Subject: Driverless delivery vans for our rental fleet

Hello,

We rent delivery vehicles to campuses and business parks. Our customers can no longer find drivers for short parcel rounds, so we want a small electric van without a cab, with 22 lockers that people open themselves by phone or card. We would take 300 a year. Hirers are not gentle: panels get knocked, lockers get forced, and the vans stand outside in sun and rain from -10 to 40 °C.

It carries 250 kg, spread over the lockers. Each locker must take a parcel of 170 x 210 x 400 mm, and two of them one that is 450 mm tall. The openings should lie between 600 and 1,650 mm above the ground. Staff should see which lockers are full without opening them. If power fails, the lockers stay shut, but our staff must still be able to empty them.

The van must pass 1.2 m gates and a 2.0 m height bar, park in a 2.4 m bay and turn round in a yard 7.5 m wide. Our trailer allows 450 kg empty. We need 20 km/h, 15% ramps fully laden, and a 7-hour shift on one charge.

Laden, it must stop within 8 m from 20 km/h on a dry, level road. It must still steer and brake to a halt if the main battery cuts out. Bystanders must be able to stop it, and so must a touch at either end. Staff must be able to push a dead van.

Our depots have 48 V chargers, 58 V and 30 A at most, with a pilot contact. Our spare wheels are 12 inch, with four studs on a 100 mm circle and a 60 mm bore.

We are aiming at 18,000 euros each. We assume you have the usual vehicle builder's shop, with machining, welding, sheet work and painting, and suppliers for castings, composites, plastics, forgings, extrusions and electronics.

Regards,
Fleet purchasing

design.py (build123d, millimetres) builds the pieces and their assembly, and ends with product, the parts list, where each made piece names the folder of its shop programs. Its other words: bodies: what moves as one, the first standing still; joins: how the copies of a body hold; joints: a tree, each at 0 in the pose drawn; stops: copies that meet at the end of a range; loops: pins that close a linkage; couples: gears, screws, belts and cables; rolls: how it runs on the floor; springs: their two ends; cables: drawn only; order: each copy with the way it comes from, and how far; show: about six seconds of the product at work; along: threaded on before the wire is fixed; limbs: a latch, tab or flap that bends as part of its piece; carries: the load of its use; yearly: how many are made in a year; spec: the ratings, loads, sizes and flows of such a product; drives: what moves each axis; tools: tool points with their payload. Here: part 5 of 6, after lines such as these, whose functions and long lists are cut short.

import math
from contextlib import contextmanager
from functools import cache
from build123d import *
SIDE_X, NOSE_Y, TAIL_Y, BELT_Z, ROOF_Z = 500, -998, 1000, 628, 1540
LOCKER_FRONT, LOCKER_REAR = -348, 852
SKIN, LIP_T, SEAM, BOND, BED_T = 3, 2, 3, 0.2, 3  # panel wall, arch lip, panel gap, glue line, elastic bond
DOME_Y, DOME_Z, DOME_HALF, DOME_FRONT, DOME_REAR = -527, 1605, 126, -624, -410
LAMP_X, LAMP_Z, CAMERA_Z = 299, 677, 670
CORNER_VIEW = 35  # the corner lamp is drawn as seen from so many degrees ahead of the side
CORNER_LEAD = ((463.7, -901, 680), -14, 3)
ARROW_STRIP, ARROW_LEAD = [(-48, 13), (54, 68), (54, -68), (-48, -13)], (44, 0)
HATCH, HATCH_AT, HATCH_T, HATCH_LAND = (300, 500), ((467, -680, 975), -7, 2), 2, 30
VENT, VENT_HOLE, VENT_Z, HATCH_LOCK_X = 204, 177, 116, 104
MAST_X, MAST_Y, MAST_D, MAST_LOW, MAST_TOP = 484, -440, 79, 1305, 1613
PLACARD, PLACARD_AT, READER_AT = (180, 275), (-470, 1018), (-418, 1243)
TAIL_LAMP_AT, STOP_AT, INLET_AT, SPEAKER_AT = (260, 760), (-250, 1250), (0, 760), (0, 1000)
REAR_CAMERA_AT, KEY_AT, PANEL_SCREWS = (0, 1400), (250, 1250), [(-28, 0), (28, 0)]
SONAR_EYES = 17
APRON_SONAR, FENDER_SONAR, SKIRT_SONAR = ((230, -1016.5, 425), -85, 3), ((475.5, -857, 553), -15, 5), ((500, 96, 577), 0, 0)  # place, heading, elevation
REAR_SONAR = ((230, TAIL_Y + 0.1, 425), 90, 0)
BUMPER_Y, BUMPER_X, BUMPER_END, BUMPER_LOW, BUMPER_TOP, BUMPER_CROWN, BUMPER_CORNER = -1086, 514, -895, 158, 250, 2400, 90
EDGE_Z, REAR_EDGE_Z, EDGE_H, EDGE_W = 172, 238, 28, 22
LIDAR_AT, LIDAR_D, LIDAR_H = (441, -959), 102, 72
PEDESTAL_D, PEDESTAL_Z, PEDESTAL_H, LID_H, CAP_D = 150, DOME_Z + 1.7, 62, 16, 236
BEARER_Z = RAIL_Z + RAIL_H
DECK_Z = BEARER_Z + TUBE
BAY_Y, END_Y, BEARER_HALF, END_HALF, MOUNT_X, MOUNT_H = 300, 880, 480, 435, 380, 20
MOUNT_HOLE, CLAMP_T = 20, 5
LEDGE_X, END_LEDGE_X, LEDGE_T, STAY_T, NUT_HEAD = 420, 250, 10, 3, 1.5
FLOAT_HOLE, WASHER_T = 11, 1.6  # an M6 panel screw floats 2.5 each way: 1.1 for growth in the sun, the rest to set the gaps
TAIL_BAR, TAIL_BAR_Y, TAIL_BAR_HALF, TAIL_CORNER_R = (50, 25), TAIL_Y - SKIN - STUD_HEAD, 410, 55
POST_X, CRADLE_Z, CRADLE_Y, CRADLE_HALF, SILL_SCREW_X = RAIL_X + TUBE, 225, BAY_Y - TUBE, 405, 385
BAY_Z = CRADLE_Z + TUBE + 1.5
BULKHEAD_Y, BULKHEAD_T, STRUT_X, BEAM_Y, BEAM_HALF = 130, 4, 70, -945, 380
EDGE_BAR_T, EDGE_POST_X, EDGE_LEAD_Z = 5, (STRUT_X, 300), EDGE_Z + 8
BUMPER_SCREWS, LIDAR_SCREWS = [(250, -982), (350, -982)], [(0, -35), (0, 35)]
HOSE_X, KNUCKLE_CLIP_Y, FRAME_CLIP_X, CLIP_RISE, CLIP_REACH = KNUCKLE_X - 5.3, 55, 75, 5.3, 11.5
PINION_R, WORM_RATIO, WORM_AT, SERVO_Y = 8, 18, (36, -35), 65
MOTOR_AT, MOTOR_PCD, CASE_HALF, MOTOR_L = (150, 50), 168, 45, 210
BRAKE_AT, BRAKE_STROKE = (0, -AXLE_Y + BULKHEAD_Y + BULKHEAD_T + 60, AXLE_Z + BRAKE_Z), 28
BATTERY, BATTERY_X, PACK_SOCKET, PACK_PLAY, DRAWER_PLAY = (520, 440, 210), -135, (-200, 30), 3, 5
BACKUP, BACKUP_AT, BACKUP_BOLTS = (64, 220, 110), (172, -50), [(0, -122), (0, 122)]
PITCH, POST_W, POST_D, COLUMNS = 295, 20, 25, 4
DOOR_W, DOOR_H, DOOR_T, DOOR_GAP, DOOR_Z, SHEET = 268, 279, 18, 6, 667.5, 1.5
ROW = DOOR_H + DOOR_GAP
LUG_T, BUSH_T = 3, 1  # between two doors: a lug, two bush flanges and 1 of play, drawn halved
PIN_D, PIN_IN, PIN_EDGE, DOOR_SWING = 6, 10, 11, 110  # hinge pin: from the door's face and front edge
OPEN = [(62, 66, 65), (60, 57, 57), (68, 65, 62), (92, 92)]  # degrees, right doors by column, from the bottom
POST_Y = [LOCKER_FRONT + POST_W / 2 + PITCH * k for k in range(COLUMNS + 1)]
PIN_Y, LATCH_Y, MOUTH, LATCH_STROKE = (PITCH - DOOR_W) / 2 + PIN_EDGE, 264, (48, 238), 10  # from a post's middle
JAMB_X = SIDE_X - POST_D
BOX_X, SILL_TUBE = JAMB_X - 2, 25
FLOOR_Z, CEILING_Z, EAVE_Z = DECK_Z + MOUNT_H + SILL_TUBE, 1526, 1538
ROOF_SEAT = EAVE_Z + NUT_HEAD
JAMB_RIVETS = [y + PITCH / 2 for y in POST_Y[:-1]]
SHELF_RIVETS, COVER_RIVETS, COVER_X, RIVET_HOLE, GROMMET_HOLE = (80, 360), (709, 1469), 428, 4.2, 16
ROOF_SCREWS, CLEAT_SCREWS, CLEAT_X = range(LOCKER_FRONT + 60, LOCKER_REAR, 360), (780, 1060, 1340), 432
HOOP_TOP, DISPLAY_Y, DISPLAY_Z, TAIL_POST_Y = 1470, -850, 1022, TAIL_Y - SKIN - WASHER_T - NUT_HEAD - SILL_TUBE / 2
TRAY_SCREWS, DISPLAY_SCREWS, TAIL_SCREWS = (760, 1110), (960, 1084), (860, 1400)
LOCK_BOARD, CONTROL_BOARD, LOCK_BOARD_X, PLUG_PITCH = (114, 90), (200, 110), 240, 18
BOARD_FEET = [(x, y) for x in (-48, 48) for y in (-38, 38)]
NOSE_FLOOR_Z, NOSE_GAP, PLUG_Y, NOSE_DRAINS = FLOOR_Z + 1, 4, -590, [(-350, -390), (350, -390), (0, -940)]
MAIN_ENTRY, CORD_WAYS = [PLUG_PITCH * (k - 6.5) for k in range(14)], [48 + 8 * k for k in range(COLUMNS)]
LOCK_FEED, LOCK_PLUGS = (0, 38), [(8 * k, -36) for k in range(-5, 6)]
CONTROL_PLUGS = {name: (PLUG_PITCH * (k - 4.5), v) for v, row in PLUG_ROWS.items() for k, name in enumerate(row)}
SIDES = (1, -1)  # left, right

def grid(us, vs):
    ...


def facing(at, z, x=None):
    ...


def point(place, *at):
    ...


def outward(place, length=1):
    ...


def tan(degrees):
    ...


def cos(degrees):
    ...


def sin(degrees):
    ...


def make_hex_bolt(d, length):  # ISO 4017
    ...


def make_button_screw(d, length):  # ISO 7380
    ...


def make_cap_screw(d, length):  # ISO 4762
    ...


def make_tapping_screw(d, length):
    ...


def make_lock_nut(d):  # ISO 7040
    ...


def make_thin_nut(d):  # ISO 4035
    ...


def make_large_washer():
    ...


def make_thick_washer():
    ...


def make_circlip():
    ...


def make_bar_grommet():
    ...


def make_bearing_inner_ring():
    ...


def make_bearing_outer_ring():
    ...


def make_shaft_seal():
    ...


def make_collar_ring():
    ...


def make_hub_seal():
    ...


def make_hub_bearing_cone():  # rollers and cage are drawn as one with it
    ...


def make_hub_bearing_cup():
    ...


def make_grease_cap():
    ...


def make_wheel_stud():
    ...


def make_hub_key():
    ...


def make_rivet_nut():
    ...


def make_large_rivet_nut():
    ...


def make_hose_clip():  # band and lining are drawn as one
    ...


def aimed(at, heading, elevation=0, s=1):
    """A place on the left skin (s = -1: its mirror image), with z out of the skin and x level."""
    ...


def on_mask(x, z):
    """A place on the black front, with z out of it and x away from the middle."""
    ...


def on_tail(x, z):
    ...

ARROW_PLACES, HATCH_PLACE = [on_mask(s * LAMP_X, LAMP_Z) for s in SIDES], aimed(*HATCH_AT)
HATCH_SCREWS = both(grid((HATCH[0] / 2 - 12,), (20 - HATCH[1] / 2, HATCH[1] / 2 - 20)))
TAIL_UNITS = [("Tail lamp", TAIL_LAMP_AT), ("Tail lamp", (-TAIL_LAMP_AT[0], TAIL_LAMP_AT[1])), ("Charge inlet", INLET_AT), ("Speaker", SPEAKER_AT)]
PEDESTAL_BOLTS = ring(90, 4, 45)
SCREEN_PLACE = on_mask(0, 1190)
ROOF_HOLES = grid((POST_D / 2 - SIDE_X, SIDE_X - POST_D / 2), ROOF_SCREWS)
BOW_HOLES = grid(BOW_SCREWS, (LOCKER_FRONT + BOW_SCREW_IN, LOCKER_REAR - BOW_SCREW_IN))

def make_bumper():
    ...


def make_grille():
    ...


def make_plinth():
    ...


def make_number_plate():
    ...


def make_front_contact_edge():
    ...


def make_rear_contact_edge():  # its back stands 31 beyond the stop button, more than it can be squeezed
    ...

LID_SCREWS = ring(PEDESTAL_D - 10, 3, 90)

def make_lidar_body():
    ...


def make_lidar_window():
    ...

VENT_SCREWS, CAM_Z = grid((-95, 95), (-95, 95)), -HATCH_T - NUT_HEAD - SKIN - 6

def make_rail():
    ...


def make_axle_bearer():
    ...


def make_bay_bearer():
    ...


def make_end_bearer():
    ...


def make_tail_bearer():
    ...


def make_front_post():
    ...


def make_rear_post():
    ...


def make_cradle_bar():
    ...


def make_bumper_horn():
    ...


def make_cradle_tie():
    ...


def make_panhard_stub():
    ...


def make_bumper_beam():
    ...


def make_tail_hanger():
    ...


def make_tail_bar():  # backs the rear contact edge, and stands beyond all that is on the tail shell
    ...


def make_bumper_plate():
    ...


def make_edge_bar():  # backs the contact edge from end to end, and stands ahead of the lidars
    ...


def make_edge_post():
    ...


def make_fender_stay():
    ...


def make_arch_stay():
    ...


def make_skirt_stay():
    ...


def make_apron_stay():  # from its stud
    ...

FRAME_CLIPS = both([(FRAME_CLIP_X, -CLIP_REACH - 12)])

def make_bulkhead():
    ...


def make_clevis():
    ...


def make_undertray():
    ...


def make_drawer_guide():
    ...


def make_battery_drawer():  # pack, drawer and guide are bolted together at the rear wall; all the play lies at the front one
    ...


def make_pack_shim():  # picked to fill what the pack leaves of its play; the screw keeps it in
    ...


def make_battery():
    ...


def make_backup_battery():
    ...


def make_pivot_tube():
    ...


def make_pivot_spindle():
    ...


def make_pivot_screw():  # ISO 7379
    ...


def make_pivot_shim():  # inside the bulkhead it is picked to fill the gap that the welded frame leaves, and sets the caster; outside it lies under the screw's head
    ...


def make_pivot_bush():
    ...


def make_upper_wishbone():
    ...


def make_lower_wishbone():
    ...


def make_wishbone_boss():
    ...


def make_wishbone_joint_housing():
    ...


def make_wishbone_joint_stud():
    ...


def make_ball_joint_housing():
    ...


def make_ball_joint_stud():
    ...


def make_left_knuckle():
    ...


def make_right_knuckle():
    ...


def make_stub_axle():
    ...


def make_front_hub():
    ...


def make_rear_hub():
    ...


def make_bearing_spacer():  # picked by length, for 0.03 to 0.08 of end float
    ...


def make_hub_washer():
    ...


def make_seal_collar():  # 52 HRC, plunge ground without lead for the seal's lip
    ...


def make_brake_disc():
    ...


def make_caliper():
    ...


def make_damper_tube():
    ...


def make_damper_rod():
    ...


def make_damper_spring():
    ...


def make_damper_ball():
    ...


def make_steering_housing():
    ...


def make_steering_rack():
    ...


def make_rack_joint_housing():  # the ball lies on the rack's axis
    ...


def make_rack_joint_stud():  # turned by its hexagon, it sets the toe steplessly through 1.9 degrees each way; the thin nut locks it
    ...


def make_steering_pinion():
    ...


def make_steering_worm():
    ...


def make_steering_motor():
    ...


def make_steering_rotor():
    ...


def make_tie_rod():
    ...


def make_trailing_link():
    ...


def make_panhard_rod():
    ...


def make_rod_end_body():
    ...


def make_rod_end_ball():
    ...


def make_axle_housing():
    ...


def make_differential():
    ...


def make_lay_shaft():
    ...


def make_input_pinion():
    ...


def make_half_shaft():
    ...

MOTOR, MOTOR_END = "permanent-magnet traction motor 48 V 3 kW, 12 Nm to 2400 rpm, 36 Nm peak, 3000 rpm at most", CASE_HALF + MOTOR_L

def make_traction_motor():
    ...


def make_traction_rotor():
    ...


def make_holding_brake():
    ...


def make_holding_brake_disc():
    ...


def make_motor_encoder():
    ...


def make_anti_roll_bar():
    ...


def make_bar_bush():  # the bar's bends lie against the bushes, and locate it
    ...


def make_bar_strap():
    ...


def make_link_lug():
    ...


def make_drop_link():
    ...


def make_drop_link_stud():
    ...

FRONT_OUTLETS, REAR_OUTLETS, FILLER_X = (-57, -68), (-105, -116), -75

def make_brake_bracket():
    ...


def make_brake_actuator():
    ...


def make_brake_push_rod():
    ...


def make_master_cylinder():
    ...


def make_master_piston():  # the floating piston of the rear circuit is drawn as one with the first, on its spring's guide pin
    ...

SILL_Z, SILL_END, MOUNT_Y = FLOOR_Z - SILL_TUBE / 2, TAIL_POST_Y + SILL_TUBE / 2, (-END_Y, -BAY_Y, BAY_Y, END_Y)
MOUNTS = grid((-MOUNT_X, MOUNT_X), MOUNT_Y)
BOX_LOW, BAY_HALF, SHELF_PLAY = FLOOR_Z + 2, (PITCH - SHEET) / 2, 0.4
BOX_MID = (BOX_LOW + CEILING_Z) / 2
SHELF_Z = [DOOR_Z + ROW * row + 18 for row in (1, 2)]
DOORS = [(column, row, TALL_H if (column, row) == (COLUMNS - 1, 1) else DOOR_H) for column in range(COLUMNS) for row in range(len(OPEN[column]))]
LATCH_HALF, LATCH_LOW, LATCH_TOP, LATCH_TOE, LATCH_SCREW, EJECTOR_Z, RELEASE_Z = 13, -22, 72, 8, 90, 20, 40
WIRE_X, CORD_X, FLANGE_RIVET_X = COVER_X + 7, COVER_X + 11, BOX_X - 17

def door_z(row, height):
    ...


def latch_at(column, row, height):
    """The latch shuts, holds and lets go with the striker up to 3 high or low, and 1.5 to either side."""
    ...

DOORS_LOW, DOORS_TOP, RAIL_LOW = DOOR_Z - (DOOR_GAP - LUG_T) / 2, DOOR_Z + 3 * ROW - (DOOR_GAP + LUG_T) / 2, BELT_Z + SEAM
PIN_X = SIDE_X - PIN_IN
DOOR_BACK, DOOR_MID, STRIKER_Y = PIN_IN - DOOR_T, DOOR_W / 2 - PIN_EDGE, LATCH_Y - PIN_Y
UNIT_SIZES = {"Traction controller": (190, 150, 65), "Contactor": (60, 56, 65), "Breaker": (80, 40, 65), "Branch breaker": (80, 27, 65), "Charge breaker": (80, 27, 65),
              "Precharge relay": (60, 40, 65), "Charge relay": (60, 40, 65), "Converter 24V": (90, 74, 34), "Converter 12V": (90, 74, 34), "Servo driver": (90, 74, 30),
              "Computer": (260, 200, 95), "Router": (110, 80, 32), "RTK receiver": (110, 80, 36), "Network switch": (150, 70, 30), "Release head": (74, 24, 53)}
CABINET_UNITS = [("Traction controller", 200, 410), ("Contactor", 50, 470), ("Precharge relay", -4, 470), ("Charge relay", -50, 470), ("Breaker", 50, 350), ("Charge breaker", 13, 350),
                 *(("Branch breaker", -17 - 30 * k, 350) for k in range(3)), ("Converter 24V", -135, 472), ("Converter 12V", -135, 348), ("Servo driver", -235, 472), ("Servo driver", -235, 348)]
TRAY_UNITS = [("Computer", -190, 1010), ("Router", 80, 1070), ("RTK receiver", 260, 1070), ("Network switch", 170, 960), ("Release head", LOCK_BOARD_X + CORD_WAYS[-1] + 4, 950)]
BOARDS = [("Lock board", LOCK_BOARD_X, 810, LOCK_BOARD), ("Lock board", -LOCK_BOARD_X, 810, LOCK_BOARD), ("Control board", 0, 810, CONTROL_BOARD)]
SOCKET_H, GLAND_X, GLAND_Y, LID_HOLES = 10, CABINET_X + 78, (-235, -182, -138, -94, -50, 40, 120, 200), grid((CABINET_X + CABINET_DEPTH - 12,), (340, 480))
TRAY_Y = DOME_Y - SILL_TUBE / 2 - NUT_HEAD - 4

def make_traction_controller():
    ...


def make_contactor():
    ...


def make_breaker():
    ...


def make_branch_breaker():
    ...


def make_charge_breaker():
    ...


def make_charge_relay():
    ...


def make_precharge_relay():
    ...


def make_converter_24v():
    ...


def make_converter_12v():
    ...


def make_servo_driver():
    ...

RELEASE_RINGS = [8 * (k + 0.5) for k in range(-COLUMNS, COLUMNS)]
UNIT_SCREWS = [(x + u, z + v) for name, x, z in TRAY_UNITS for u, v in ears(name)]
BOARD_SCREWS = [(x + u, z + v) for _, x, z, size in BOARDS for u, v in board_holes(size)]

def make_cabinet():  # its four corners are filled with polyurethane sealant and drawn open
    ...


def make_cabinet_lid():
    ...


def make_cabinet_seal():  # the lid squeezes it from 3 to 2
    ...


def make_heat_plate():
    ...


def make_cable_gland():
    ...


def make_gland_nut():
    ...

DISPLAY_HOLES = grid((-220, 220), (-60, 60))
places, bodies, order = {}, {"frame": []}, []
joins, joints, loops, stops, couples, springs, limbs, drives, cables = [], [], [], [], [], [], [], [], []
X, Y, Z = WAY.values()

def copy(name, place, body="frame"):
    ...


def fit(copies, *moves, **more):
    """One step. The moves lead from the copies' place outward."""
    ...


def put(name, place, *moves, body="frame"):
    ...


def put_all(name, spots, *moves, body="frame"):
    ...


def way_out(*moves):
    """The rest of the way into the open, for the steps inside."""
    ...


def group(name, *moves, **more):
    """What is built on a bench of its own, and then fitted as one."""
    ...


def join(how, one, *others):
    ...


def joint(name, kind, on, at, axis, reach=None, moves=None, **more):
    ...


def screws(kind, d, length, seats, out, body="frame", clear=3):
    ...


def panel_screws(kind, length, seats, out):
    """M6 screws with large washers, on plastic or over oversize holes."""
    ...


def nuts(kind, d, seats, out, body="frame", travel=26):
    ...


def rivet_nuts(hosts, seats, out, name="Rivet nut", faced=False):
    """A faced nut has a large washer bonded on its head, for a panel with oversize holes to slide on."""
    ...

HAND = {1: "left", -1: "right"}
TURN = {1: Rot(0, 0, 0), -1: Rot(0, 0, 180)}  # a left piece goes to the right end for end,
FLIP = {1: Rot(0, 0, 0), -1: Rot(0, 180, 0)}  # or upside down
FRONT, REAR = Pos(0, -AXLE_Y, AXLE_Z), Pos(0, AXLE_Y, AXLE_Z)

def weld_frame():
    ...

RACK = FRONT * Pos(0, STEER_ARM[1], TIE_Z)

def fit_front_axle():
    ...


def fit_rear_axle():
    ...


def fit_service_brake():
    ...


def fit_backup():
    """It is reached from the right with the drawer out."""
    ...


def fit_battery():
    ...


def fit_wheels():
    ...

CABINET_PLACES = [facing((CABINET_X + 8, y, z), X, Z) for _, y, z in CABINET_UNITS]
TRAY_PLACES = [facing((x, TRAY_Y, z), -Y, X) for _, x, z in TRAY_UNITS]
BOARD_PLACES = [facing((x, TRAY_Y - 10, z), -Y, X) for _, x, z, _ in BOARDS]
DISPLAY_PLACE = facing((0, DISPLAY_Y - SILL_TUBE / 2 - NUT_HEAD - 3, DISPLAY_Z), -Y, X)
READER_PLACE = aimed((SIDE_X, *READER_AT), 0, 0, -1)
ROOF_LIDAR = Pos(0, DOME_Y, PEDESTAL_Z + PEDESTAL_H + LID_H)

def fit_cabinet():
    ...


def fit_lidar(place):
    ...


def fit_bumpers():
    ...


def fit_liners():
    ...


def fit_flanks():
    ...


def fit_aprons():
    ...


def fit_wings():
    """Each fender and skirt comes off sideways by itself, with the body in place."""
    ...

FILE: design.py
def fit_body_frame():
    put_all("Body mount", [Pos(*at, DECK_Z) for at in MOUNTS], Z * 30)
    for s in SIDES:
        put_all("Bearer sleeve", [Pos(s * MOUNT_X, y, BEARER_Z) for y in MOUNT_Y], Z * -60, X * s * 200)
    with group("body frame", Z * 50):
        sills = put_all("Body sill", [Pos(s * MOUNT_X, 0, SILL_Z) for s in SIDES])
        put_all("Sill sleeve", [Pos(*at, DECK_Z + MOUNT_H) for at in MOUNTS], Z * 40)
        floor = put("Nose floor", Pos(), Z * 30)
        join("weld", floor, *sills)
        rows = [(name, y, turn, heights, put_all(name, [Pos(s * MOUNT_X, y, 0) * TURN[turn] for s in SIDES], Z * 30))
                for name, y, turn, heights in (("Hoop post", DOME_Y, 1, TRAY_SCREWS), ("Display post", DISPLAY_Y, 1, DISPLAY_SCREWS), ("Tail post", TAIL_POST_Y, -1, TAIL_SCREWS))]
        join("weld", put("Hoop beam", Pos(0, DOME_Y, HOOP_TOP + SILL_TUBE / 2), Z * 30), *rows[0][-1], put("Lidar bracket", Pos(0, DOME_Y, 0), Z * 30))
        for _, y, turn, heights, posts in rows:
            for s, sill, post in zip(SIDES, sills, posts):
                join("weld", sill, post)
                rivet_nuts([post, post], [(s * MOUNT_X, y - turn * SILL_TUBE / 2, z) for z in heights], Y * -turn, faced=y == TAIL_POST_Y)
        join("glue", floor, *put_all("Clamp plate", [Pos(s * MOUNT_X, -END_Y, NOSE_FLOOR_Z) for s in SIDES], Z * 10, Y * -200))
        join("snap", put("Main entry", Pos(0, PLUG_Y, NOSE_FLOOR_Z), Z * 30, Y * -500), floor)
        for entry in put_all("Lock entry", [Pos(s * LOCK_BOARD_X, PLUG_Y, NOSE_FLOOR_Z) * TURN[s] for s in SIDES], Z * 30, Y * -500):
            join("snap", entry, floor)
        for drain in put_all("Drain grommet", [Pos(*at, NOSE_FLOOR_Z) for at in NOSE_DRAINS], Z * 30):
            join("snap", drain, floor)
        tray_ = put("Computer tray", Pos(0, TRAY_Y, 0), Y * -100, Z * 900)
        with way_out(Y * -120, Z * 900):
            screws("Button screw", 6, 20, [(x, TRAY_Y, z) for x, z in grid((-MOUNT_X, MOUNT_X), TRAY_SCREWS)], -Y)
            fit([copy(name, place) for (name, *_), place in zip(TRAY_UNITS, TRAY_PLACES)], Y * -10)
            screws("Button screw", 4, 8, [(x, TRAY_Y - 3, z) for x, z in UNIT_SCREWS], -Y)
            put_all("Standoff", [facing((x, TRAY_Y, z), -Y) for x, z in BOARD_SCREWS], Y * -10)
            join("glue", tray_, *put_all("Board foot", [facing(point(BOARD_PLACES[2], *c, -10), Y) for c in BOARD_FEET], Y * -10))  # behind the plugs
            fit([copy(name, place) for (name, *_), place in zip(BOARDS, BOARD_PLACES)], Y * -10)
            screws("Button screw", 3, 6, [(x, TRAY_Y - 11.6, z) for x, z in BOARD_SCREWS], -Y)
        with group("display", Y * -100):
            put("Display carrier", DISPLAY_PLACE)
            put("Display", DISPLAY_PLACE, Y * -30)
            screws("Button screw", 4, 10, [point(DISPLAY_PLACE, *c, -3) for c in DISPLAY_HOLES], Y)
        screws("Button screw", 6, 20, [point(DISPLAY_PLACE, x, z - DISPLAY_Z, 0) for x, z in grid((-MOUNT_X, MOUNT_X), DISPLAY_SCREWS)], -Y)


def bolt_body_down():
    for s in SIDES:
        seats = grid((s * MOUNT_X,), MOUNT_Y)
        with way_out(Y * -8, X * s * 200):
            put_all("Mount bolt", [Pos(x, y, CLAMP_T + (BOX_LOW if y > LOCKER_FRONT else NOSE_FLOOR_Z)) for x, y in seats], Z * 170, X * s * 32, Y * 48)
            put_all("Body mount", [facing((*at, BEARER_Z), -Z) for at in seats], Z * -46)
            nuts("Lock nut", 8, [(*at, BEARER_Z - MOUNT_H) for at in seats], -Z)


BOW_PLACES = [Pos(0, y, CEILING_Z + 2) * TURN[s] for s, y in zip(SIDES, (LOCKER_FRONT, LOCKER_REAR))]


def build_carcass():
    floor = put("Locker floor", Pos(0, 0, FLOOR_Z))
    walls = fit([copy(name, Pos(0, y, 0)) for y, name in zip(POST_Y, ("Front wall", "Partition", "Partition", "Partition", "Rear wall"))], Z * 30)
    spines = put_all("Spine", [Pos(0, y + PITCH / 2, 0) for y in POST_Y[:-1]], Z * 900)
    ceiling = put("Locker ceiling", Pos(0, 0, CEILING_Z), Z * 30)
    for deck in (floor, ceiling):  # TIG at the tabs only; the seam sealer is left out
        join("weld", deck, *walls, *spines)
    join("weld", ceiling, *put_all("Roof bow", BOW_PLACES, Z * 30))
    for s in SIDES:
        with way_out(X * s * 500):
            join("glue", floor, *put_all("Clamp plate", [Pos(s * MOUNT_X, y, BOX_LOW) for y in MOUNT_Y[1:]], Z * 10))
            put_all("Floor grommet", [Pos(s * WIRE_X, y + LATCH_Y, BOX_LOW) for y in POST_Y[:-1]], Z * 10)
            for z, bays in zip(SHELF_Z, (COLUMNS, COLUMNS - 1)):
                put_all(f"{HAND[s].title()} shelf", [Pos(0, y + PITCH / 2, z) for y in POST_Y[:bays]], X * s * 10)
                seats = lambda ys: [facing((s * x, y, z - 13), -Y) for x in SHELF_RIVETS for y in ys]
                put_all("Partition rivet", seats([y - 1.5 * SHEET - SHELF_PLAY for y in POST_Y[1:bays]]), Y * -30)
                put_all("Wall rivet", seats([POST_Y[0] - SHEET / 2, POST_Y[bays] - 1.5 * SHEET - SHELF_PLAY]), Y * -30)
            put_all("Latch cover", [Pos(0, y + PITCH / 2, BOX_MID) * FLIP[s] for y in POST_Y[:-1]], X * s * 10)
            put_all("Wall rivet", [facing((s * (COVER_X + 20), y + SHEET / 2, z), Y) for y in POST_Y[1:] for z in COVER_RIVETS], Y * 30)


def locker_number(s, column, row):
    """Lockers count along the rows from the top front: 1 to 11 on the left, 12 to 22 on the right."""
    return (1 if s > 0 else 12) + (COLUMNS - 1 if (column, row) == (COLUMNS - 1, 1) else (7, 4, 0)[row] + column)


def build_door_frame(s):
    side, out = HAND[s].title(), X * s
    with group(f"{HAND[s]} door frame", out * 80):
        jamb = put(f"{side} jamb", Pos())
        posts = put_all("Door post", [Pos(s * (SIDE_X - POST_D / 2), y, 0) for y in POST_Y], out * 30)
        bottom, top = put(f"{side} bottom rail", Pos(), out * 40), put("Top rail", Pos(0, 0, (EAVE_Z + DOORS_TOP) / 2) * FLIP[s], out * 40)
        for rail in (bottom, top):
            join("weld", rail, jamb, *posts)
        upper = [(column, row) for column, row, _ in DOORS if row]
        lugs = put_all("Hinge lug", [Pos(0, POST_Y[column], DOORS_LOW + ROW * row - LUG_T / 2) * FLIP[s] for column, row in upper], out * 40)
        for lug, (column, _) in zip(lugs, upper):
            join("weld", lug, posts[column])  # lined up on a pin; the seam runs on along the jamb
        rivet_nuts([top] * len(ROOF_SCREWS), [(*at, EAVE_Z) for at in ROOF_HOLES if at[0] * s > 0], Z)
        join("glue", top, put("Roof seal", Pos(s * (SIDE_X - 3), 0, EAVE_Z), Z * 20))
        seats = [Pos(s * BOX_X, *latch_at(*each)) * TURN[s] for each in DOORS]
        join("press", jamb, *put_all("Clinch nut", [facing(point(seat, 0, 0, LATCH_SCREW), -out) for seat in seats], out * -40))
        join("glue", jamb, *fit([copy("Gasket" if height == DOOR_H else "Tall gasket", Pos(s * JAMB_X, POST_Y[column], door_z(row, height)) * FLIP[s]) for column, row, height in DOORS], out * 40))
    for z, way in ((FLOOR_Z - 2, -Z), (CEILING_Z + 4, Z)):
        put_all("Jamb rivet", [facing((s * FLANGE_RIVET_X, y, z), way) for y in JAMB_RIVETS], way * 40)
    latches = []
    for (column, row, _), seat in zip(DOORS, seats):
        name = f"latch {locker_number(s, column, row)}"
        latches.append(fit([copy("Latch case", seat), copy("Latch bolt", seat, name)], Z * LATCH_TOE, out * 80))
        joint(name, "slide", "frame", point(seat, -11, 0, 15), Z, [0, LATCH_STROKE])
        drives.append({"joint": name, "by": latches[-1], "rated": 18, "peak": 35, "speed": 100})  # 48 W: at the start of the stroke, and at its end
    screws("Button screw", 4, 8, [point(seat, 4, 0, LATCH_SCREW) for seat in seats], out)
    return posts, latches


def hang_doors(s, posts, latches):
    for (column, row, height), (_, bolt) in zip(DOORS, latches):
        number, angle = locker_number(s, column, row), OPEN[column][row] * (s < 0)
        name, kind = f"door {number}", lambda piece: (piece if height == DOOR_H else "tall " + piece).capitalize()
        place = Pos(s * PIN_X, POST_Y[column] + PIN_Y, door_z(row, height)) * Rot(0, 0, angle) * FLIP[s]
        inward = point(place, -60, 0, 0) - place.position
        with group(name, X * s * 330, **({} if angle else {"aside": {bolt: [0, 0, LATCH_STROKE]}})):
            skin = put(kind("door"), place, body=name)
            with group(f"window {number}", inward):
                glass = put(kind("pane"), place, body=name)
                rubber = fit([copy(kind("glazing rubber"), place, name)], in_place="opened")[0]  # stretched over the pane's edge
                join("press", rubber, glass)
            join("glue", skin, rubber, put("Striker", place * Pos(0, STRIKER_Y, 0), inward, body=name), put(kind("door liner"), place, inward, body=name))
            for way in (Z, -Z):
                join("press", skin, put("Door bush", facing(place.position + way * height / 2, way), way * 15, body=name))
        joint(name, "hinge", "frame", place.position, Z * -s, [-angle, DOOR_SWING - angle], after={f"latch {number}": LATCH_STROKE})  # on an upright pin, it stays where a hand leaves it
        stops.append({"joint": name, "at": DOOR_SWING - angle, "between": [skin, posts[column]]})
    put_all("Hinge pin", [Pos(s * PIN_X, y + PIN_Y, 0) for y in POST_Y[:-1]], Z * 920)


HATCH_FACE = HATCH_PLACE * Pos(0, 0, NUT_HEAD + HATCH_T)
FAN_PLACE, OUTLET_PLACE = HATCH_FACE * Pos(0, -VENT_Z), HATCH_FACE * Pos(0, VENT_Z)


def fit_hatch(shell):
    out, locks = outward(HATCH_PLACE), [HATCH_FACE * TURN[s] * Pos(HATCH_LOCK_X, 0) for s in SIDES]
    rivet_nuts([shell] * len(HATCH_SCREWS), [point(HATCH_PLACE, *c, 0) for c in HATCH_SCREWS], out)
    with group("hatch", out * 120):
        join("glue", put("Hatch", HATCH_FACE), put("Hatch seal", HATCH_FACE, out * -20))
        fit([copy("Filter fan", FAN_PLACE), copy("Outlet filter", OUTLET_PLACE)], out * 70)
        screws("Button screw", 4, 8, [point(place, *c, -HATCH_T) for place in (FAN_PLACE, OUTLET_PLACE) for c in VENT_SCREWS], -out, clear=60)
        put_all("Hatch lock", locks, out * 40)
        put_all("Hatch lock nut", locks, out * -70)
    put_all("Security screw", [HATCH_FACE * Pos(*c) for c in HATCH_SCREWS], out * 60)
    with way_out(out * -100, Y * 500):
        put_all("Hatch cam", locks, out * -5)
        screws("Button screw", 5, 8, [point(place, 0, 0, CAM_Z - 2) for place in locks], -out)


def fit_nose():
    """The shells are drawn together on a fixture and bonded with gap-filling methacrylate. The nose is screwed on from inside the first lockers and through the pedestal."""
    with group("nose", Y * -8, Z * 100, Y * -750):
        cowl = put("Cowl", Pos())
        cheeks = [put(f"{HAND[s].title()} cheek", Pos(), X * s * 200) for s in SIDES]
        join("glue", put("Mask", SCREEN_PLACE, Y * -150), cowl, *cheeks, put("Screen", SCREEN_PLACE, Y * -150))
        panel = put("Lamp panel", Pos(), Y * -100)
        join("glue", panel, *cheeks, put("Front seam tape", Pos(), Y * 700), put("Camera", on_mask(0, CAMERA_Z), outward(on_mask(0, CAMERA_Z), 50)))
        for place in ARROW_PLACES:
            join("glue", panel, put("Arrow strip", place, outward(place, 60)), put("Arrow lamp", place, outward(place, 60)))
        for s, shell in zip(SIDES, cheeks):
            side, corner, cleat = HAND[s].title(), Vector(s * cos(CORNER_VIEW), -sin(CORNER_VIEW)) * 80, Pos(0, 0, CLEAT_SCREWS[1]) * FLIP[s]
            join("glue", shell, put(f"{side} corner strip", Pos(), outward(aimed(*CORNER_LEAD, s), 80)), put(f"{side} seam tape", Pos(), Vector(-s * 80, 40, -40), Y * 700))
            join("glue", *(put(f"{side} {name}", Pos(), corner) for name in ("lamp bezel", "light guide", "upper amber", "lower amber")), shell)
            join("glue", *fit([copy("Cleat bed", cleat)], in_place="poured"), shell, put("Nose cleat", cleat, X * -s * 5, Y * 120))
            with group(f"{HAND[s]} mast", Vector(s * 100, 0, 100)):
                join("glue", put(f"{side} mast", Pos()), cowl, put("Aerial", Pos(s * MAST_X, MAST_Y, MAST_TOP - 3), Z * -110, X * -s * 100))
        fit_hatch(cheeks[0])
        join("glue", cheeks[1], put("Card reader", READER_PLACE, X * -60), put("Placard", aimed((SIDE_X, *PLACARD_AT), 0, 0, -1), X * -60))
    for s in SIDES:
        with way_out(Y * 120, X * s * 200):
            screws("Button screw", 5, 8, [(s * CLEAT_X, POST_Y[0] + SHEET / 2, z) for z in CLEAT_SCREWS], Y)
    foot = Pos(0, DOME_Y, PEDESTAL_Z)
    put("Bracket grommet", Pos(0, DOME_Y, DOME_Z - SKIN), Z * 10)
    put("Pedestal gasket", Pos(0, DOME_Y, DOME_Z), Z * 10)
    put("Pedestal", foot, Z * 30)
    with way_out(Z * 80):
        screws("Button screw", 6, 16, [point(foot, *c, 6) for c in PEDESTAL_BOLTS], Z)
    with group("roof lidar", Z * 40):
        put("Pedestal lid", foot * Pos(0, 0, PEDESTAL_H))
        fit_lidar(ROOF_LIDAR)
        screws("Cap screw", 5, 25, [point(ROOF_LIDAR, *c, -LID_H) for c in LIDAR_SCREWS], -Z)
    screws("Button screw", 4, 25, [point(ROOF_LIDAR, *c, 0) for c in LID_SCREWS], Z)
    put("Lidar cap", ROOF_LIDAR * Pos(0, 0, LIDAR_H), Z * 40)
    screws("Button screw", 6, 12, [point(ROOF_LIDAR, 0, 0, LIDAR_H + 5)], Z)


def fit_tail():
    with group("tail", Y * 200):
        shell = put("Tail shell", Pos())
        fit([copy(name, on_tail(*at)) for name, at in TAIL_UNITS], Y * 40)
        join("glue", shell, put("Camera", on_tail(*REAR_CAMERA_AT), Y * 50))
        fit([copy("Stop button body", on_tail(*STOP_AT)), copy("Stop button head", on_tail(*STOP_AT))], Y * 80)  # its head latches in when struck, and is drawn fixed
        put("Key switch", on_tail(*KEY_AT), Y * 80)
        with way_out(Y * -200):
            put_all("Stop button nut", [on_tail(*STOP_AT), on_tail(*KEY_AT)], Y * -50)
            screws("Button screw", 4, 10, [point(on_tail(*at), *c, -SKIN) for _, at in TAIL_UNITS for c in PANEL_SCREWS], -Y)
    panel_screws("Button screw", 20, [(x, TAIL_Y, z) for x, z in grid((-MOUNT_X, MOUNT_X), TAIL_SCREWS)], Y)


weld_frame()
fit_cabinet()
fit_service_brake()
fit_front_axle()
fit_rear_axle()
fit_backup()
fit_battery()
fit_bumpers()
fit_liners()
fit_aprons()
fit_body_frame()
with group("locker module", Z * 1000):
    build_carcass()
    door_frames = {s: build_door_frame(s) for s in SIDES}
    for k, seal in enumerate(put_all("Bow seal", BOW_PLACES, Z * 30), 1):
        join("glue", f"Roof bow-{k}", seal)
    join("glue", "Locker ceiling-1", put("Cowl seal", Pos(), Y * -40), put("Tail seal", Pos(), Y * 40))
bolt_body_down()
join("glue", "Nose floor-1", *fit([copy("Nose seal", Pos())], in_place="wound"))  # laid round from the roll
fit_nose()
fit_tail()
fit_flanks()
fit_wings()
for s in SIDES:
    hang_doors(s, *door_frames[s])
put("Roof", Pos(), Z * 300)  # it keeps the hinge pins in; the upright seams to nose and tail are filled with sealant and drawn open
for screw, seats in (("Security screw", ROOF_HOLES), ("Short security screw", BOW_HOLES)):
    put_all("Large washer", [Pos(*at, ROOF_SEAT + SKIN) for at in seats], Z * 30)
    put_all(screw, [Pos(*at, ROOF_SEAT + SKIN + WASHER_T) for at in seats], Z * 30)
wheels = fit_wheels()


# ======== Harness
# Cables and brake pipes are tied to rails, bearers and posts every 300; ties and plug bodies are left out
def to(**change):
    return change


def cable(d, *route, finish="black rubber", onto=None):
    """A cable in straight runs and round bends. With onto, a free loop leads on to a route on a moving body."""
    through = []
    for body, steps in (("frame", route), *([onto] if onto else [])):
        corners = []
        for step in steps:
            corners.append(Vector(*({**dict(zip("xyz", corners[-1])), **step}.values() if isinstance(step, dict) else step)))
        ways = [(b - a).normalized() for a, b in zip(corners, corners[1:])]
        through.append([body, list(corners[0]), list(ways[0])])
        for at, a, b in zip(corners[1:], ways, ways[1:]):
            back = BEND * d * tan(a.get_angle(b) / 2)
            through += [[body, list(at - a * back), list(a)], [body, list(at + b * back), list(b)]]
        through.append([body, list(corners[-1]), list(ways[-1])])
    cables.append({"d": d, "finish": finish, "through": through})


def behind(place, depth, x=0, run=30):
    """The last run into a socket on the back of a unit."""
    return point(place, x, 0, -depth - run), point(place, x, 0, -depth)


def plug(name, y=PLUG_Y):
    return point(BOARD_PLACES[2], *CONTROL_PLUGS[name], 1.6), to(y=y)


def socket(name, along, y):
    k = [unit_[0] for unit_ in TRAY_UNITS].index(name)
    return point(TRAY_PLACES[k], along, 0, UNIT_SIZES[name][2] + SOCKET_H), to(y=y)


def terminal(k, up, side=0):
    """A place on the socket row of a unit in the cabinet; side 1 is its rear edge."""
    return point(CABINET_PLACES[k], up, -8 * side, UNIT_SIZES[CABINET_UNITS[k][0]][2] + SOCKET_H / 2)


BEND, LOW_RUN, MID_RUN, TOP_RUN, TAIL_RUN = 3.5, DECK_Z + 7, DECK_Z + 25, FLOOR_Z - 6, 922
ORANGE, HOSE = "orange rubber", "dark grey rubber"


def jumper(d, start, end, over):
    """A lead that arches from one socket row to another, over the units between them."""
    a, b = (at + X * SOCKET_H / 2 for at in (start, end))
    cable(d, a, to(x=GLAND_X + over), to(y=b.Y, z=b.Z), b)


def wire_power():
    controller, contactor, precharge, charging, breaker, charge_breaker, *branches, rail_24, rail_12, steering, braking = range(len(CABINET_UNITS))
    servo_gland, gland_24, backup_gland, gland_12, _, pack_gland, signal_gland, _ = GLAND_Y
    over_pack = BAY_Z + BATTERY[2] + 11
    pack = lambda y: ((BATTERY_X + PACK_SOCKET[0] + 18, y, over_pack), to(x=POST_X))
    cable(8, *pack(pack_gland - 4.2), to(z=DECK_Z), to(x=GLAND_X), to(z=436), to(y=46, z=402), terminal(breaker, 40, -0.5), finish="red rubber")
    cable(8, *pack(pack_gland + 4.2), to(z=DECK_Z), to(x=GLAND_X), to(z=515), to(y=90, z=490), terminal(controller, 80, -1))
    cable(8, terminal(breaker, 40, 0.5), terminal(contactor, -30, 0.5), finish="red rubber")
    cable(8, terminal(contactor, -20, 1), terminal(controller, 40, -1), finish="red rubber")
    cable(8, terminal(controller, -82, -1), terminal(breaker, -22, 1))
    for a, b in [(breaker, charge_breaker), *zip(branches, branches[1:])]:  # comb busbars
        cable(8, terminal(a, 30, -1), terminal(b, 30, 1), finish="red rubber")
        cable(8, terminal(a, -22, -1), terminal(b, -22, 1))
    for branch, up, load in zip(branches, (-32, 0, -12), ((braking, -30), (steering, -35), (rail_12, -10))):
        jumper(7, terminal(branch, up), terminal(*load), 30)
    cable(7, terminal(rail_12, 45), terminal(rail_24, -45))
    cable(8, terminal(charge_breaker, 40), terminal(charging, -30), finish=ORANGE)
    over_backup = BAY_Z + BACKUP[2] + SOCKET_H
    for d, y, finish in ((8, 21, "red rubber"), (8, 12, "black rubber"), (4, -9, "black rubber")):  # plus, minus, and key line with CAN
        cable(d, pack(y)[0], to(x=BACKUP_AT[0]), to(z=over_backup), finish=finish)
    cable(11, (POST_X - 4, backup_gland, over_backup), to(z=LOW_RUN), to(x=GLAND_X), to(z=terminal(branches[-1], 20).Z), terminal(branches[-1], 20, -1), finish=ORANGE)
    cable(11, *behind(on_tail(*INLET_AT), 20, 4, 50)[::-1], to(x=140), to(z=MID_RUN), to(y=terminal(charging, 0).Y), to(x=GLAND_X), terminal(charging, 30), finish=ORANGE)
    cable(4, *behind(on_tail(*KEY_AT), 47)[::-1], to(x=110), to(z=820), to(y=890, z=790), to(z=MID_RUN), to(y=0), to(z=over_pack), pack(0)[0])
    for up in (-24, -8):  # across the contactor's contacts
        cable(4, terminal(contactor, up, -1), terminal(precharge, up, 1), finish="red rubber")
    for a, b in ((contactor, precharge), (precharge, charging)):  # coils, mirror contact, RUN and CAN
        cable(7, terminal(a, 15, -1), terminal(b, 15, 1))
    cable(4, *pack(65), to(z=DECK_Z - 10), to(x=GLAND_X + 5.5, y=signal_gland), to(z=460), terminal(controller, 50, -1))  # CAN, from the pack through the cabinet
    cable(4, terminal(controller, 32, -1), terminal(contactor, -28, 1))  # CAN and RUN, on to both drivers
    jumper(4, terminal(contactor, -15), terminal(steering, -17), 22)
    cable(4, terminal(steering, -45), terminal(braking, 45))
    x, y, z = point(REAR, CASE_HALF + 100, MOTOR_AT[0] + 25, MOTOR_AT[1] + 85)
    cable(16, terminal(controller, 95), to(z=MID_RUN), to(y=380), to(x=205, y=520), to(y=670), to(y=760, z=530), to(y=800), finish=ORANGE, onto=("rear axle", [(x, y + 20, z), to(y=y)]))
    for k, (x, r) in enumerate(((MOTOR_END + 20, 63), (MOTOR_END + 53, 22))):  # holding brake, encoder
        end = point(REAR, x, MOTOR_AT[0] + r, MOTOR_AT[1])
        cable(6, terminal(controller, 60 + 8 * k, -1), to(y=signal_gland - 4 + 8 * k), to(z=LOW_RUN), to(x=232 + 10 * k), to(y=680), to(y=740, z=440), to(y=830), onto=("rear axle", [end + Y * 20, end]))
    servo = point(RACK, WORM_AT[0], SERVO_Y + 78, WORM_AT[1] + 42)
    for y, z, end in ((servo_gland - 4, 490, servo), (servo_gland + 4, 370, Vector(BRAKE_AT) + (70, 0, 86))):
        cable(7, (terminal(steering, 0).X + SOCKET_H / 2, y, z), to(x=GLAND_X), to(z=LOW_RUN), to(x=240 - end.X), to(y=end.Y), to(x=end.X), end, finish=ORANGE)
    cable(4, Vector(BRAKE_AT) + (-155, 0, 0), to(x=-185), to(y=-370), to(x=137), to(y=BRAKE_AT[1] + 33))  # line pressure
    cable(4, Vector(BRAKE_AT) + (FILLER_X, 16, 93), to(y=-370), to(x=137, z=BRAKE_AT[2] + 50), to(y=BRAKE_AT[1] + 30))  # fluid level
    outlet = lambda k, up, side, y: (terminal(k, up, side), to(y=y), to(x=GLAND_X, z=terminal(k, up).Z + 50), to(z=LOW_RUN))
    for name, start in (("24 V", outlet(rail_24, -10, -1, gland_24 + 4)), ("12 V", outlet(rail_12, 38, 1, gland_12 - 4)), ("cabinet", (terminal(charging, 15, -1), to(y=gland_12 + 4), to(z=LOW_RUN)))):
        end = plug(name)[0]
        cable(7, *start, to(x=end.X), to(y=PLUG_Y), to(z=end.Z), end)
    end = socket("Computer", 100, 0)[0]
    cable(7, *outlet(rail_24, -20, -1, gland_24 - 4), to(x=MAIN_ENTRY[-2]), to(y=PLUG_Y), to(z=700), to(y=-690), to(z=900), to(x=end.X), to(z=end.Z), end)


def pipe_brakes():
    """Each front hose lies in a free loop between the wishbones, from a clip on the bulkhead to a clip on the knuckle beside the kingpin: 290 of hose for 223 to 263."""
    x, y, z = BRAKE_AT
    for k, s in enumerate(SIDES):
        banjo, clip = point(FRONT, s * HOSE_X, 98, 0), point(FRONT, s * FRAME_CLIP_X, BULKHEAD_Y - CLIP_RISE, FRAME_CLIPS[0][1] + CLIP_REACH)
        cable(6, (x + FRONT_OUTLETS[k], y, z - 26), to(z=300 + 14 * k), to(y=-470), to(x=-25 - 15 * k, y=-545), to(z=262), to(y=clip.Y, z=clip.Z), to(x=s * (FRAME_CLIP_X + 28)), to(y=clip.Y - 22), finish=HOSE,
              onto=(f"{HAND[s]} knuckle", [point(FRONT, s * (HOSE_X - 6), KNUCKLE_CLIP_Y - 22, 0), point(FRONT, s * HOSE_X, KNUCKLE_CLIP_Y - 12, 0), banjo]))
        banjo = point(REAR, s * HOSE_X, 104, 6)
        cable(6, (x + REAR_OUTLETS[k], y, z - 40), to(z=328), to(y=-350), to(z=497), to(y=420), to(y=460, z=520), to(y=600), to(y=650, z=497), to(y=700), to(x=s * 230), finish=HOSE,
              onto=("rear axle", [banjo + (-s * 24, 0, 64), to(x=banjo.X, z=banjo.Z + 30), banjo]))


def wire_sensors():
    cable(6, *behind(ROOF_LIDAR, 12, run=130)[::-1], to(y=-625), to(z=1400), to(x=170), to(z=960), socket("Network switch", 0, 0)[0])
    for s in SIDES:
        cable(6, *socket("Network switch", s * 20, -800), to(z=900), to(x=s * MAIN_ENTRY[-1]), to(z=700), to(y=PLUG_Y), to(z=LOW_RUN), to(y=-840), to(z=188),
              to(y=-975), to(x=s * 360), to(x=s * LIDAR_AT[0], y=LIDAR_AT[1]), to(z=BUMPER_TOP - 12))
        cable(3, *socket("RTK receiver", s * 20, -610), to(z=1400), to(x=s * 440), to(y=MAST_Y), to(x=s * MAST_X), to(z=MAST_TOP - 58))
        apron, fender, skirt, rear = (aimed(*sonar, s) for sonar in (APRON_SONAR, FENDER_SONAR, SKIRT_SONAR, REAR_SONAR))
        into, out_of = (lambda place: behind(place, 24, -s * SONAR_EYES)), (lambda place: behind(place, 24, s * SONAR_EYES)[::-1])
        cable(4, *plug(f"{HAND[s]} sonars"), to(z=MID_RUN), to(x=s * 205, y=-840), to(z=425), *into(apron))
        cable(4, *out_of(apron), to(x=s * 400, y=-900, z=505), *into(fender))
        cable(4, *out_of(fender), to(x=s * 325), to(y=-740, z=LOW_RUN - 3), to(y=79), to(x=s * 380, z=577), *into(skirt))
        cable(4, *out_of(skirt), to(x=s * 325, z=LOW_RUN - 3), to(y=720), to(y=850, z=540), *into(rear))
    cable(5, *socket("Computer", 60, -720), to(z=CAMERA_Z), to(x=0, y=-880), *behind(on_mask(0, CAMERA_Z), 25))
    cable(5, *socket("Computer", 80, -690), to(z=700), to(x=MAIN_ENTRY[1], y=PLUG_Y), to(z=MID_RUN), to(y=TAIL_RUN), to(z=REAR_CAMERA_AT[1]), to(x=0), to(y=TAIL_Y - 25))
    cable(5, *socket("Computer", 120, -675), to(x=110, z=960), socket("Network switch", -60, 0)[0])
    cable(5, *socket("Computer", 40, -740), to(x=230), to(z=960), socket("Network switch", 60, 0)[0])  # its 24 V
    for name, along, port in (("Router", 50, -40), ("RTK receiver", -50, 40)):
        cable(5, *socket(name, along, -612), to(z=960), socket("Network switch", port, 0)[0])
    for name, along, y in (("Computer", 110, -705), ("Router", -40, -620), ("RTK receiver", 45, -630)):
        end = socket(name, along, 0)[0]
        cable(5, *plug(name, y), to(x=end.X, z=end.Z - 90), to(z=end.Z), end)


def wire_stops_and_lamps():
    aft = lambda name: (*plug(name), to(z=MID_RUN), to(y=TAIL_RUN))
    cable(5, *plug("front edge"), to(z=MID_RUN), to(x=0, y=-820), to(z=540), to(y=-978), to(z=EDGE_LEAD_Z), to(y=BUMPER_Y + 0.4))
    cable(5, *aft("rear edge"), to(z=REAR_EDGE_Z), to(y=TAIL_BAR_Y + TAIL_BAR[0]))
    cable(5, *aft("stop button"), to(z=STOP_AT[1]), to(x=STOP_AT[0]), to(y=TAIL_Y - 47))
    left, right, inlet, speaker = (on_tail(*at) for _, at in TAIL_UNITS)
    cable(5, *aft("inlet"), to(z=INLET_AT[1]), point(inlet, -7, 0, -20))
    cable(5, *aft("tail"), to(z=690), to(x=-TAIL_LAMP_AT[0] - 5), *behind(right, 20, -5))
    cable(5, *behind(right, 20, 5)[::-1], *behind(speaker, 20, -5))
    cable(5, *behind(speaker, 20, 5)[::-1], *behind(left, 20))
    cable(6, *plug("display", -760), to(x=0, z=DISPLAY_Z), point(DISPLAY_PLACE, 0, 0, -10))
    cable(4, *plug("reader", -735), to(z=READER_AT[1]), to(x=-440), to(y=READER_AT[0] - 22), point(READER_PLACE, 22, 0, -16))
    cable(4, *plug("fan", -660), *behind(FAN_PLACE, 55))
    for s, arrow in zip(SIDES, ARROW_PLACES):
        lead = arrow * Pos(*ARROW_LEAD)
        cable(4, *plug(f"{HAND[s]} lamps", -780), to(x=s * 330, z=700), to(y=-900), *behind(lead, 18, -2, 18))
        cable(2.5, *behind(lead, 18, 2.5, 12)[::-1], *behind(aimed(*CORNER_LEAD, s), 18, 0, 12))


def wire_locks():
    under_entry = (to(z=MID_RUN), to(y=-500, z=TOP_RUN))
    for s, place in zip(SIDES, BOARD_PLACES):
        feed = point(place, *LOCK_FEED, 1.6)
        cable(5, *plug(f"{HAND[s]} locks"), to(x=feed.X, z=feed.Z), feed)
        for at, (column, row, height) in zip(LOCK_PLUGS[::-s], DOORS):
            y, z = latch_at(column, row, height)
            cable(3.5, point(place, *at, 1.6), to(y=PLUG_Y), *under_entry, to(y=y + 3.6 * (row - 1)), to(x=s * 320), to(x=s * 350, z=LOW_RUN + 9), to(x=s * (WIRE_X - 1.5)),
                  to(z=z - 75), to(x=s * (BOX_X - 20), y=y + 4.5 * (1 if row else -1), z=z - 38), to(z=z + LATCH_LOW))
        for column, way in enumerate(reversed(CORD_WAYS)):  # a release cord runs up through its column's levers, with a crimped stop over each
            x, (y, z) = s * (LOCK_BOARD_X + way), latch_at(*[each for each in DOORS if each[0] == column][-1])
            pull = point(TRAY_PLACES[-1], RELEASE_RINGS[COLUMNS - 1 - column if s > 0 else COLUMNS + column], -UNIT_SIZES["Release head"][1] / 2, TRAY_Y - PLUG_Y)
            across = [] if s > 0 else [to(z=735 - 4 * column), to(y=-625), to(x=x), to(y=PLUG_Y)]
            cable(2.5, pull, *across, to(z=MID_RUN), to(y=-500, z=TOP_RUN - 3.5), to(y=y), to(x=s * 345, z=LOW_RUN + 5), to(x=s * CORD_X), to(z=z + RELEASE_Z), finish="steel")


wire_power()
pipe_brakes()
wire_sensors()
wire_stops_and_lamps()
wire_locks()

if __name__ == "__main__":
    assembly = Compound(children=[
        *[place * make_rail() for place in places["Rail"]],  # Rail
        *[place * make_end_bearer() for place in places["End bearer"]],  # End bearer
        *[place * make_axle_bearer() for place in places["Axle bearer"]],  # Axle bearer
        *[place * make_bay_bearer() for place in places["Bay bearer"]],  # Bay bearer
        *[place * make_tail_bearer() for place in places["Tail bearer"]],  # Tail bearer
        *[place * make_front_post() for place in places["Front post"]],  # Front post
        *[place * make_cradle_bar() for place in places["Cradle bar"]],  # Cradle bar
        *[place * make_rear_post() for place in places["Rear post"]],  # Rear post
        *[place * make_bulkhead() for place in places["Bulkhead"]],  # Bulkhead

        *[place * make_cradle_tie() for place in places["Cradle tie"]],  # Cradle tie
        *[place * make_bumper_horn() for place in places["Bumper horn"]],  # Bumper horn
        *[place * make_bumper_beam() for place in places["Bumper beam"]],  # Bumper beam
        *[place * make_bumper_plate() for place in places["Bumper plate"]],  # Bumper plate
        *[place * make_edge_post() for place in places["Edge post"]],  # Edge post
        *[place * make_apron_stay() for place in places["Apron stay"]],  # Apron stay
        *[place * make_edge_bar() for place in places["Edge bar"]],  # Edge bar
        *[place * make_fender_stay() for place in places["Fender stay"]],  # Fender stay
        *[place * make_arch_stay() for place in places["Arch stay"]],  # Arch stay
        *[place * make_skirt_stay() for place in places["Skirt stay"]],  # Skirt stay
        *[place * make_tail_hanger() for place in places["Tail hanger"]],  # Tail hanger
        *[place * make_tail_bar() for place in places["Tail bar"]],  # Tail bar
        *[place * make_clevis() for place in places["Clevis"]],  # Clevis
        *[place * make_panhard_stub() for place in places["Panhard stub"]],  # Panhard stub
        *[place * make_undertray() for place in places["Undertray"]],  # Undertray
        *[place * make_drawer_guide() for place in places["Drawer guide"]],  # Drawer guide
        *[place * make_rivet_nut() for place in places["Rivet nut"]],  # Rivet nut
        *[place * make_large_washer() for place in places["Large washer"]],  # Large washer
        *[place * make_large_rivet_nut() for place in places["Large rivet nut"]],  # Large rivet nut
        *[place * make_cabinet() for place in places["Cabinet"]],  # Cabinet
        *[place * make_heat_plate() for place in places["Heat plate"]],  # Heat plate
        *[place * make_traction_controller() for place in places["Traction controller"]],  # Traction controller
        *[place * make_contactor() for place in places["Contactor"]],  # Contactor
        *[place * make_precharge_relay() for place in places["Precharge relay"]],  # Precharge relay
        *[place * make_charge_relay() for place in places["Charge relay"]],  # Charge relay
        *[place * make_breaker() for place in places["Breaker"]],  # Breaker
        *[place * make_charge_breaker() for place in places["Charge breaker"]],  # Charge breaker
        *[place * make_branch_breaker() for place in places["Branch breaker"]],  # Branch breaker
        *[place * make_converter_24v() for place in places["Converter 24V"]],  # Converter 24V
        *[place * make_converter_12v() for place in places["Converter 12V"]],  # Converter 12V
        *[place * make_servo_driver() for place in places["Servo driver"]],  # Servo driver
        *[place * make_button_screw(4, 8) for place in places["Button screw 4x8"]],  # Button screw 4x8
        *[place * make_cable_gland() for place in places["Cable gland"]],  # Cable gland
        *[place * make_gland_nut() for place in places["Gland nut"]],  # Gland nut
        *[place * make_hex_bolt(6, 25) for place in places["Hex bolt 6x25"]],  # Hex bolt 6x25
        *[place * make_cabinet_lid() for place in places["Cabinet lid"]],  # Cabinet lid
        *[place * make_cabinet_seal() for place in places["Cabinet seal"]],  # Cabinet seal
        *[place * make_tapping_screw(4.2, 13) for place in places["Tapping screw 4.2x13"]],  # Tapping screw 4.2x13
        *[place * make_brake_bracket() for place in places["Brake bracket"]],  # Brake bracket
        *[place * make_brake_actuator() for place in places["Brake actuator"]],  # Brake actuator
        *[place * make_brake_push_rod() for place in places["Brake push rod"]],  # Brake push rod
        *[place * make_master_cylinder() for place in places["Master cylinder"]],  # Master cylinder
        *[place * make_master_piston() for place in places["Master piston"]],  # Master piston
        *[place * make_cap_screw(8, 25) for place in places["Cap screw 8x25"]],  # Cap screw 8x25
        *[place * make_hex_bolt(8, 20) for place in places["Hex bolt 8x20"]],  # Hex bolt 8x20
        *[place * make_lock_nut(8) for place in places["Lock nut 8"]],  # Lock nut 8
        *[place * make_hose_clip() for place in places["Hose clip"]],  # Hose clip
        *[place * make_button_screw(5, 8) for place in places["Button screw 5x8"]],  # Button screw 5x8
        *[place * make_left_knuckle() for place in places["Left knuckle"]],  # Left knuckle
        *[place * make_stub_axle() for place in places["Stub axle"]],  # Stub axle
        *[place * make_pivot_tube() for place in places["Pivot tube"]],  # Pivot tube
        *[place * make_upper_wishbone() for place in places["Upper wishbone"]],  # Upper wishbone
        *[place * make_wishbone_boss() for place in places["Wishbone boss"]],  # Wishbone boss
        *[place * make_link_lug() for place in places["Link lug"]],  # Link lug
        *[place * make_pivot_bush() for place in places["Pivot bush"]],  # Pivot bush
        *[place * make_pivot_spindle() for place in places["Pivot spindle"]],  # Pivot spindle
        *[place * make_wishbone_joint_housing() for place in places["Wishbone joint housing"]],  # Wishbone joint housing
        *[place * make_wishbone_joint_stud() for place in places["Wishbone joint stud"]],  # Wishbone joint stud
        *[place * make_thick_washer() for place in places["Thick washer"]],  # Thick washer
        *[place * make_lock_nut(12) for place in places["Lock nut 12"]],  # Lock nut 12
        *[place * make_lower_wishbone() for place in places["Lower wishbone"]],  # Lower wishbone
        *[place * make_front_hub() for place in places["Front hub"]],  # Front hub
        *[place * make_wheel_stud() for place in places["Wheel stud"]],  # Wheel stud
        *[place * make_hub_bearing_cone() for place in places["Hub bearing cone"]],  # Hub bearing cone
        *[place * make_hub_bearing_cup() for place in places["Hub bearing cup"]],  # Hub bearing cup
        *[place * make_bearing_spacer() for place in places["Bearing spacer"]],  # Bearing spacer
        *[place * make_hub_seal() for place in places["Hub seal"]],  # Hub seal
        *[place * make_brake_disc() for place in places["Brake disc"]],  # Brake disc
        *[place * make_button_screw(8, 16) for place in places["Button screw 8x16"]],  # Button screw 8x16
        *[place * make_hub_washer() for place in places["Hub washer"]],  # Hub washer
        *[place * make_lock_nut(16) for place in places["Lock nut 16"]],  # Lock nut 16
        *[place * make_caliper() for place in places["Caliper"]],  # Caliper
        *[place * make_grease_cap() for place in places["Grease cap"]],  # Grease cap
        *[place * make_pivot_shim() for place in places["Pivot shim"]],  # Pivot shim
        *[place * make_pivot_screw() for place in places["Pivot screw"]],  # Pivot screw
        *[place * make_right_knuckle() for place in places["Right knuckle"]],  # Right knuckle
        *[place * make_steering_housing() for place in places["Steering housing"]],  # Steering housing
        *[place * make_steering_rack() for place in places["Steering rack"]],  # Steering rack
        *[place * make_steering_pinion() for place in places["Steering pinion"]],  # Steering pinion
        *[place * make_steering_worm() for place in places["Steering worm"]],  # Steering worm
        *[place * make_steering_motor() for place in places["Steering motor"]],  # Steering motor
        *[place * make_steering_rotor() for place in places["Steering rotor"]],  # Steering rotor
        *[place * make_cap_screw(5, 16) for place in places["Cap screw 5x16"]],  # Cap screw 5x16
        *[place * make_tie_rod() for place in places["Tie rod"]],  # Tie rod
        *[place * make_thin_nut(16) for place in places["Thin nut 16"]],  # Thin nut 16
        *[place * make_rack_joint_housing() for place in places["Rack joint housing"]],  # Rack joint housing
        *[place * make_rack_joint_stud() for place in places["Rack joint stud"]],  # Rack joint stud
        *[place * make_ball_joint_housing() for place in places["Ball joint housing"]],  # Ball joint housing
        *[place * make_ball_joint_stud() for place in places["Ball joint stud"]],  # Ball joint stud
        *[place * make_anti_roll_bar() for place in places["Anti-roll bar"]],  # Anti-roll bar
        *[place * make_bar_bush() for place in places["Bar bush"]],  # Bar bush
        *[place * make_bar_strap() for place in places["Bar strap"]],  # Bar strap
        *[place * make_hex_bolt(8, 25) for place in places["Hex bolt 8x25"]],  # Hex bolt 8x25
        *[place * make_drop_link() for place in places["Drop link"]],  # Drop link
        *[place * make_drop_link_stud() for place in places["Drop link stud"]],  # Drop link stud
        *[place * make_lock_nut(10) for place in places["Lock nut 10"]],  # Lock nut 10
        *[place * make_damper_tube() for place in places["Damper tube"]],  # Damper tube
        *[place * make_damper_rod() for place in places["Damper rod"]],  # Damper rod
        *[place * make_damper_spring() for place in places["Damper spring"]],  # Damper spring
        *[place * make_damper_ball() for place in places["Damper ball"]],  # Damper ball
        *[place * make_hex_bolt(10, 55) for place in places["Hex bolt 10x55"]],  # Hex bolt 10x55
        *[place * make_axle_housing() for place in places["Axle housing"]],  # Axle housing
        *[place * make_differential() for place in places["Differential"]],  # Differential
        *[place * make_lay_shaft() for place in places["Lay shaft"]],  # Lay shaft
        *[place * make_input_pinion() for place in places["Input pinion"]],  # Input pinion
        *[place * make_half_shaft() for place in places["Half shaft"]],  # Half shaft
        *[place * make_traction_motor() for place in places["Traction motor"]],  # Traction motor
        *[place * make_traction_rotor() for place in places["Traction rotor"]],  # Traction rotor
        *[place * make_cap_screw(8, 20) for place in places["Cap screw 8x20"]],  # Cap screw 8x20
        *[place * make_holding_brake() for place in places["Holding brake"]],  # Holding brake
        *[place * make_holding_brake_disc() for place in places["Holding brake disc"]],  # Holding brake disc
        *[place * make_cap_screw(6, 50) for place in places["Cap screw 6x50"]],  # Cap screw 6x50
        *[place * make_motor_encoder() for place in places["Motor encoder"]],  # Motor encoder
        *[place * make_button_screw(4, 10) for place in places["Button screw 4x10"]],  # Button screw 4x10
        *[place * make_bearing_inner_ring() for place in places["Bearing inner ring"]],  # Bearing inner ring
        *[place * make_bearing_outer_ring() for place in places["Bearing outer ring"]],  # Bearing outer ring
        *[place * make_circlip() for place in places["Circlip"]],  # Circlip
        *[place * make_shaft_seal() for place in places["Shaft seal"]],  # Shaft seal
        *[place * make_seal_collar() for place in places["Seal collar"]],  # Seal collar
        *[place * make_collar_ring() for place in places["Collar ring"]],  # Collar ring
        *[place * make_hub_key() for place in places["Hub key"]],  # Hub key
        *[place * make_rear_hub() for place in places["Rear hub"]],  # Rear hub
        *[place * make_trailing_link() for place in places["Trailing link"]],  # Trailing link
        *[place * make_thin_nut(12) for place in places["Thin nut 12"]],  # Thin nut 12
        *[place * make_rod_end_body() for place in places["Rod end body"]],  # Rod end body
        *[place * make_rod_end_ball() for place in places["Rod end ball"]],  # Rod end ball
        *[place * make_panhard_rod() for place in places["Panhard rod"]],  # Panhard rod
        *[place * make_backup_battery() for place in places["Backup battery"]],  # Backup battery
        *[place * make_hex_bolt(6, 16) for place in places["Hex bolt 6x16"]],  # Hex bolt 6x16
        *[place * make_lock_nut(6) for place in places["Lock nut 6"]],  # Lock nut 6
        *[place * make_battery_drawer() for place in places["Battery drawer"]],  # Battery drawer
        *[place * make_battery() for place in places["Battery"]],  # Battery
        *[place * make_pack_shim() for place in places["Pack shim"]],  # Pack shim
        *[place * make_bumper() for place in places["Bumper"]],  # Bumper
        *[place * make_grille() for place in places["Grille"]],  # Grille
        *[place * make_plinth() for place in places["Plinth"]],  # Plinth
        *[place * make_front_contact_edge() for place in places["Front contact edge"]],  # Front contact edge
        *[place * make_number_plate() for place in places["Number plate"]],  # Number plate
        *[place * make_button_screw(6, 16) for place in places["Button screw 6x16"]],  # Button screw 6x16
        *[place * make_lidar_body() for place in places["Lidar body"]],  # Lidar body
        *[place * make_lidar_window() for place in places["Lidar window"]],  # Lidar window
        *[place * make_bar_grommet() for place in places["Bar grommet"]],  # Bar grommet
        *[place * make_rear_contact_edge() for place in places["Rear contact edge"]],  # Rear contact edge
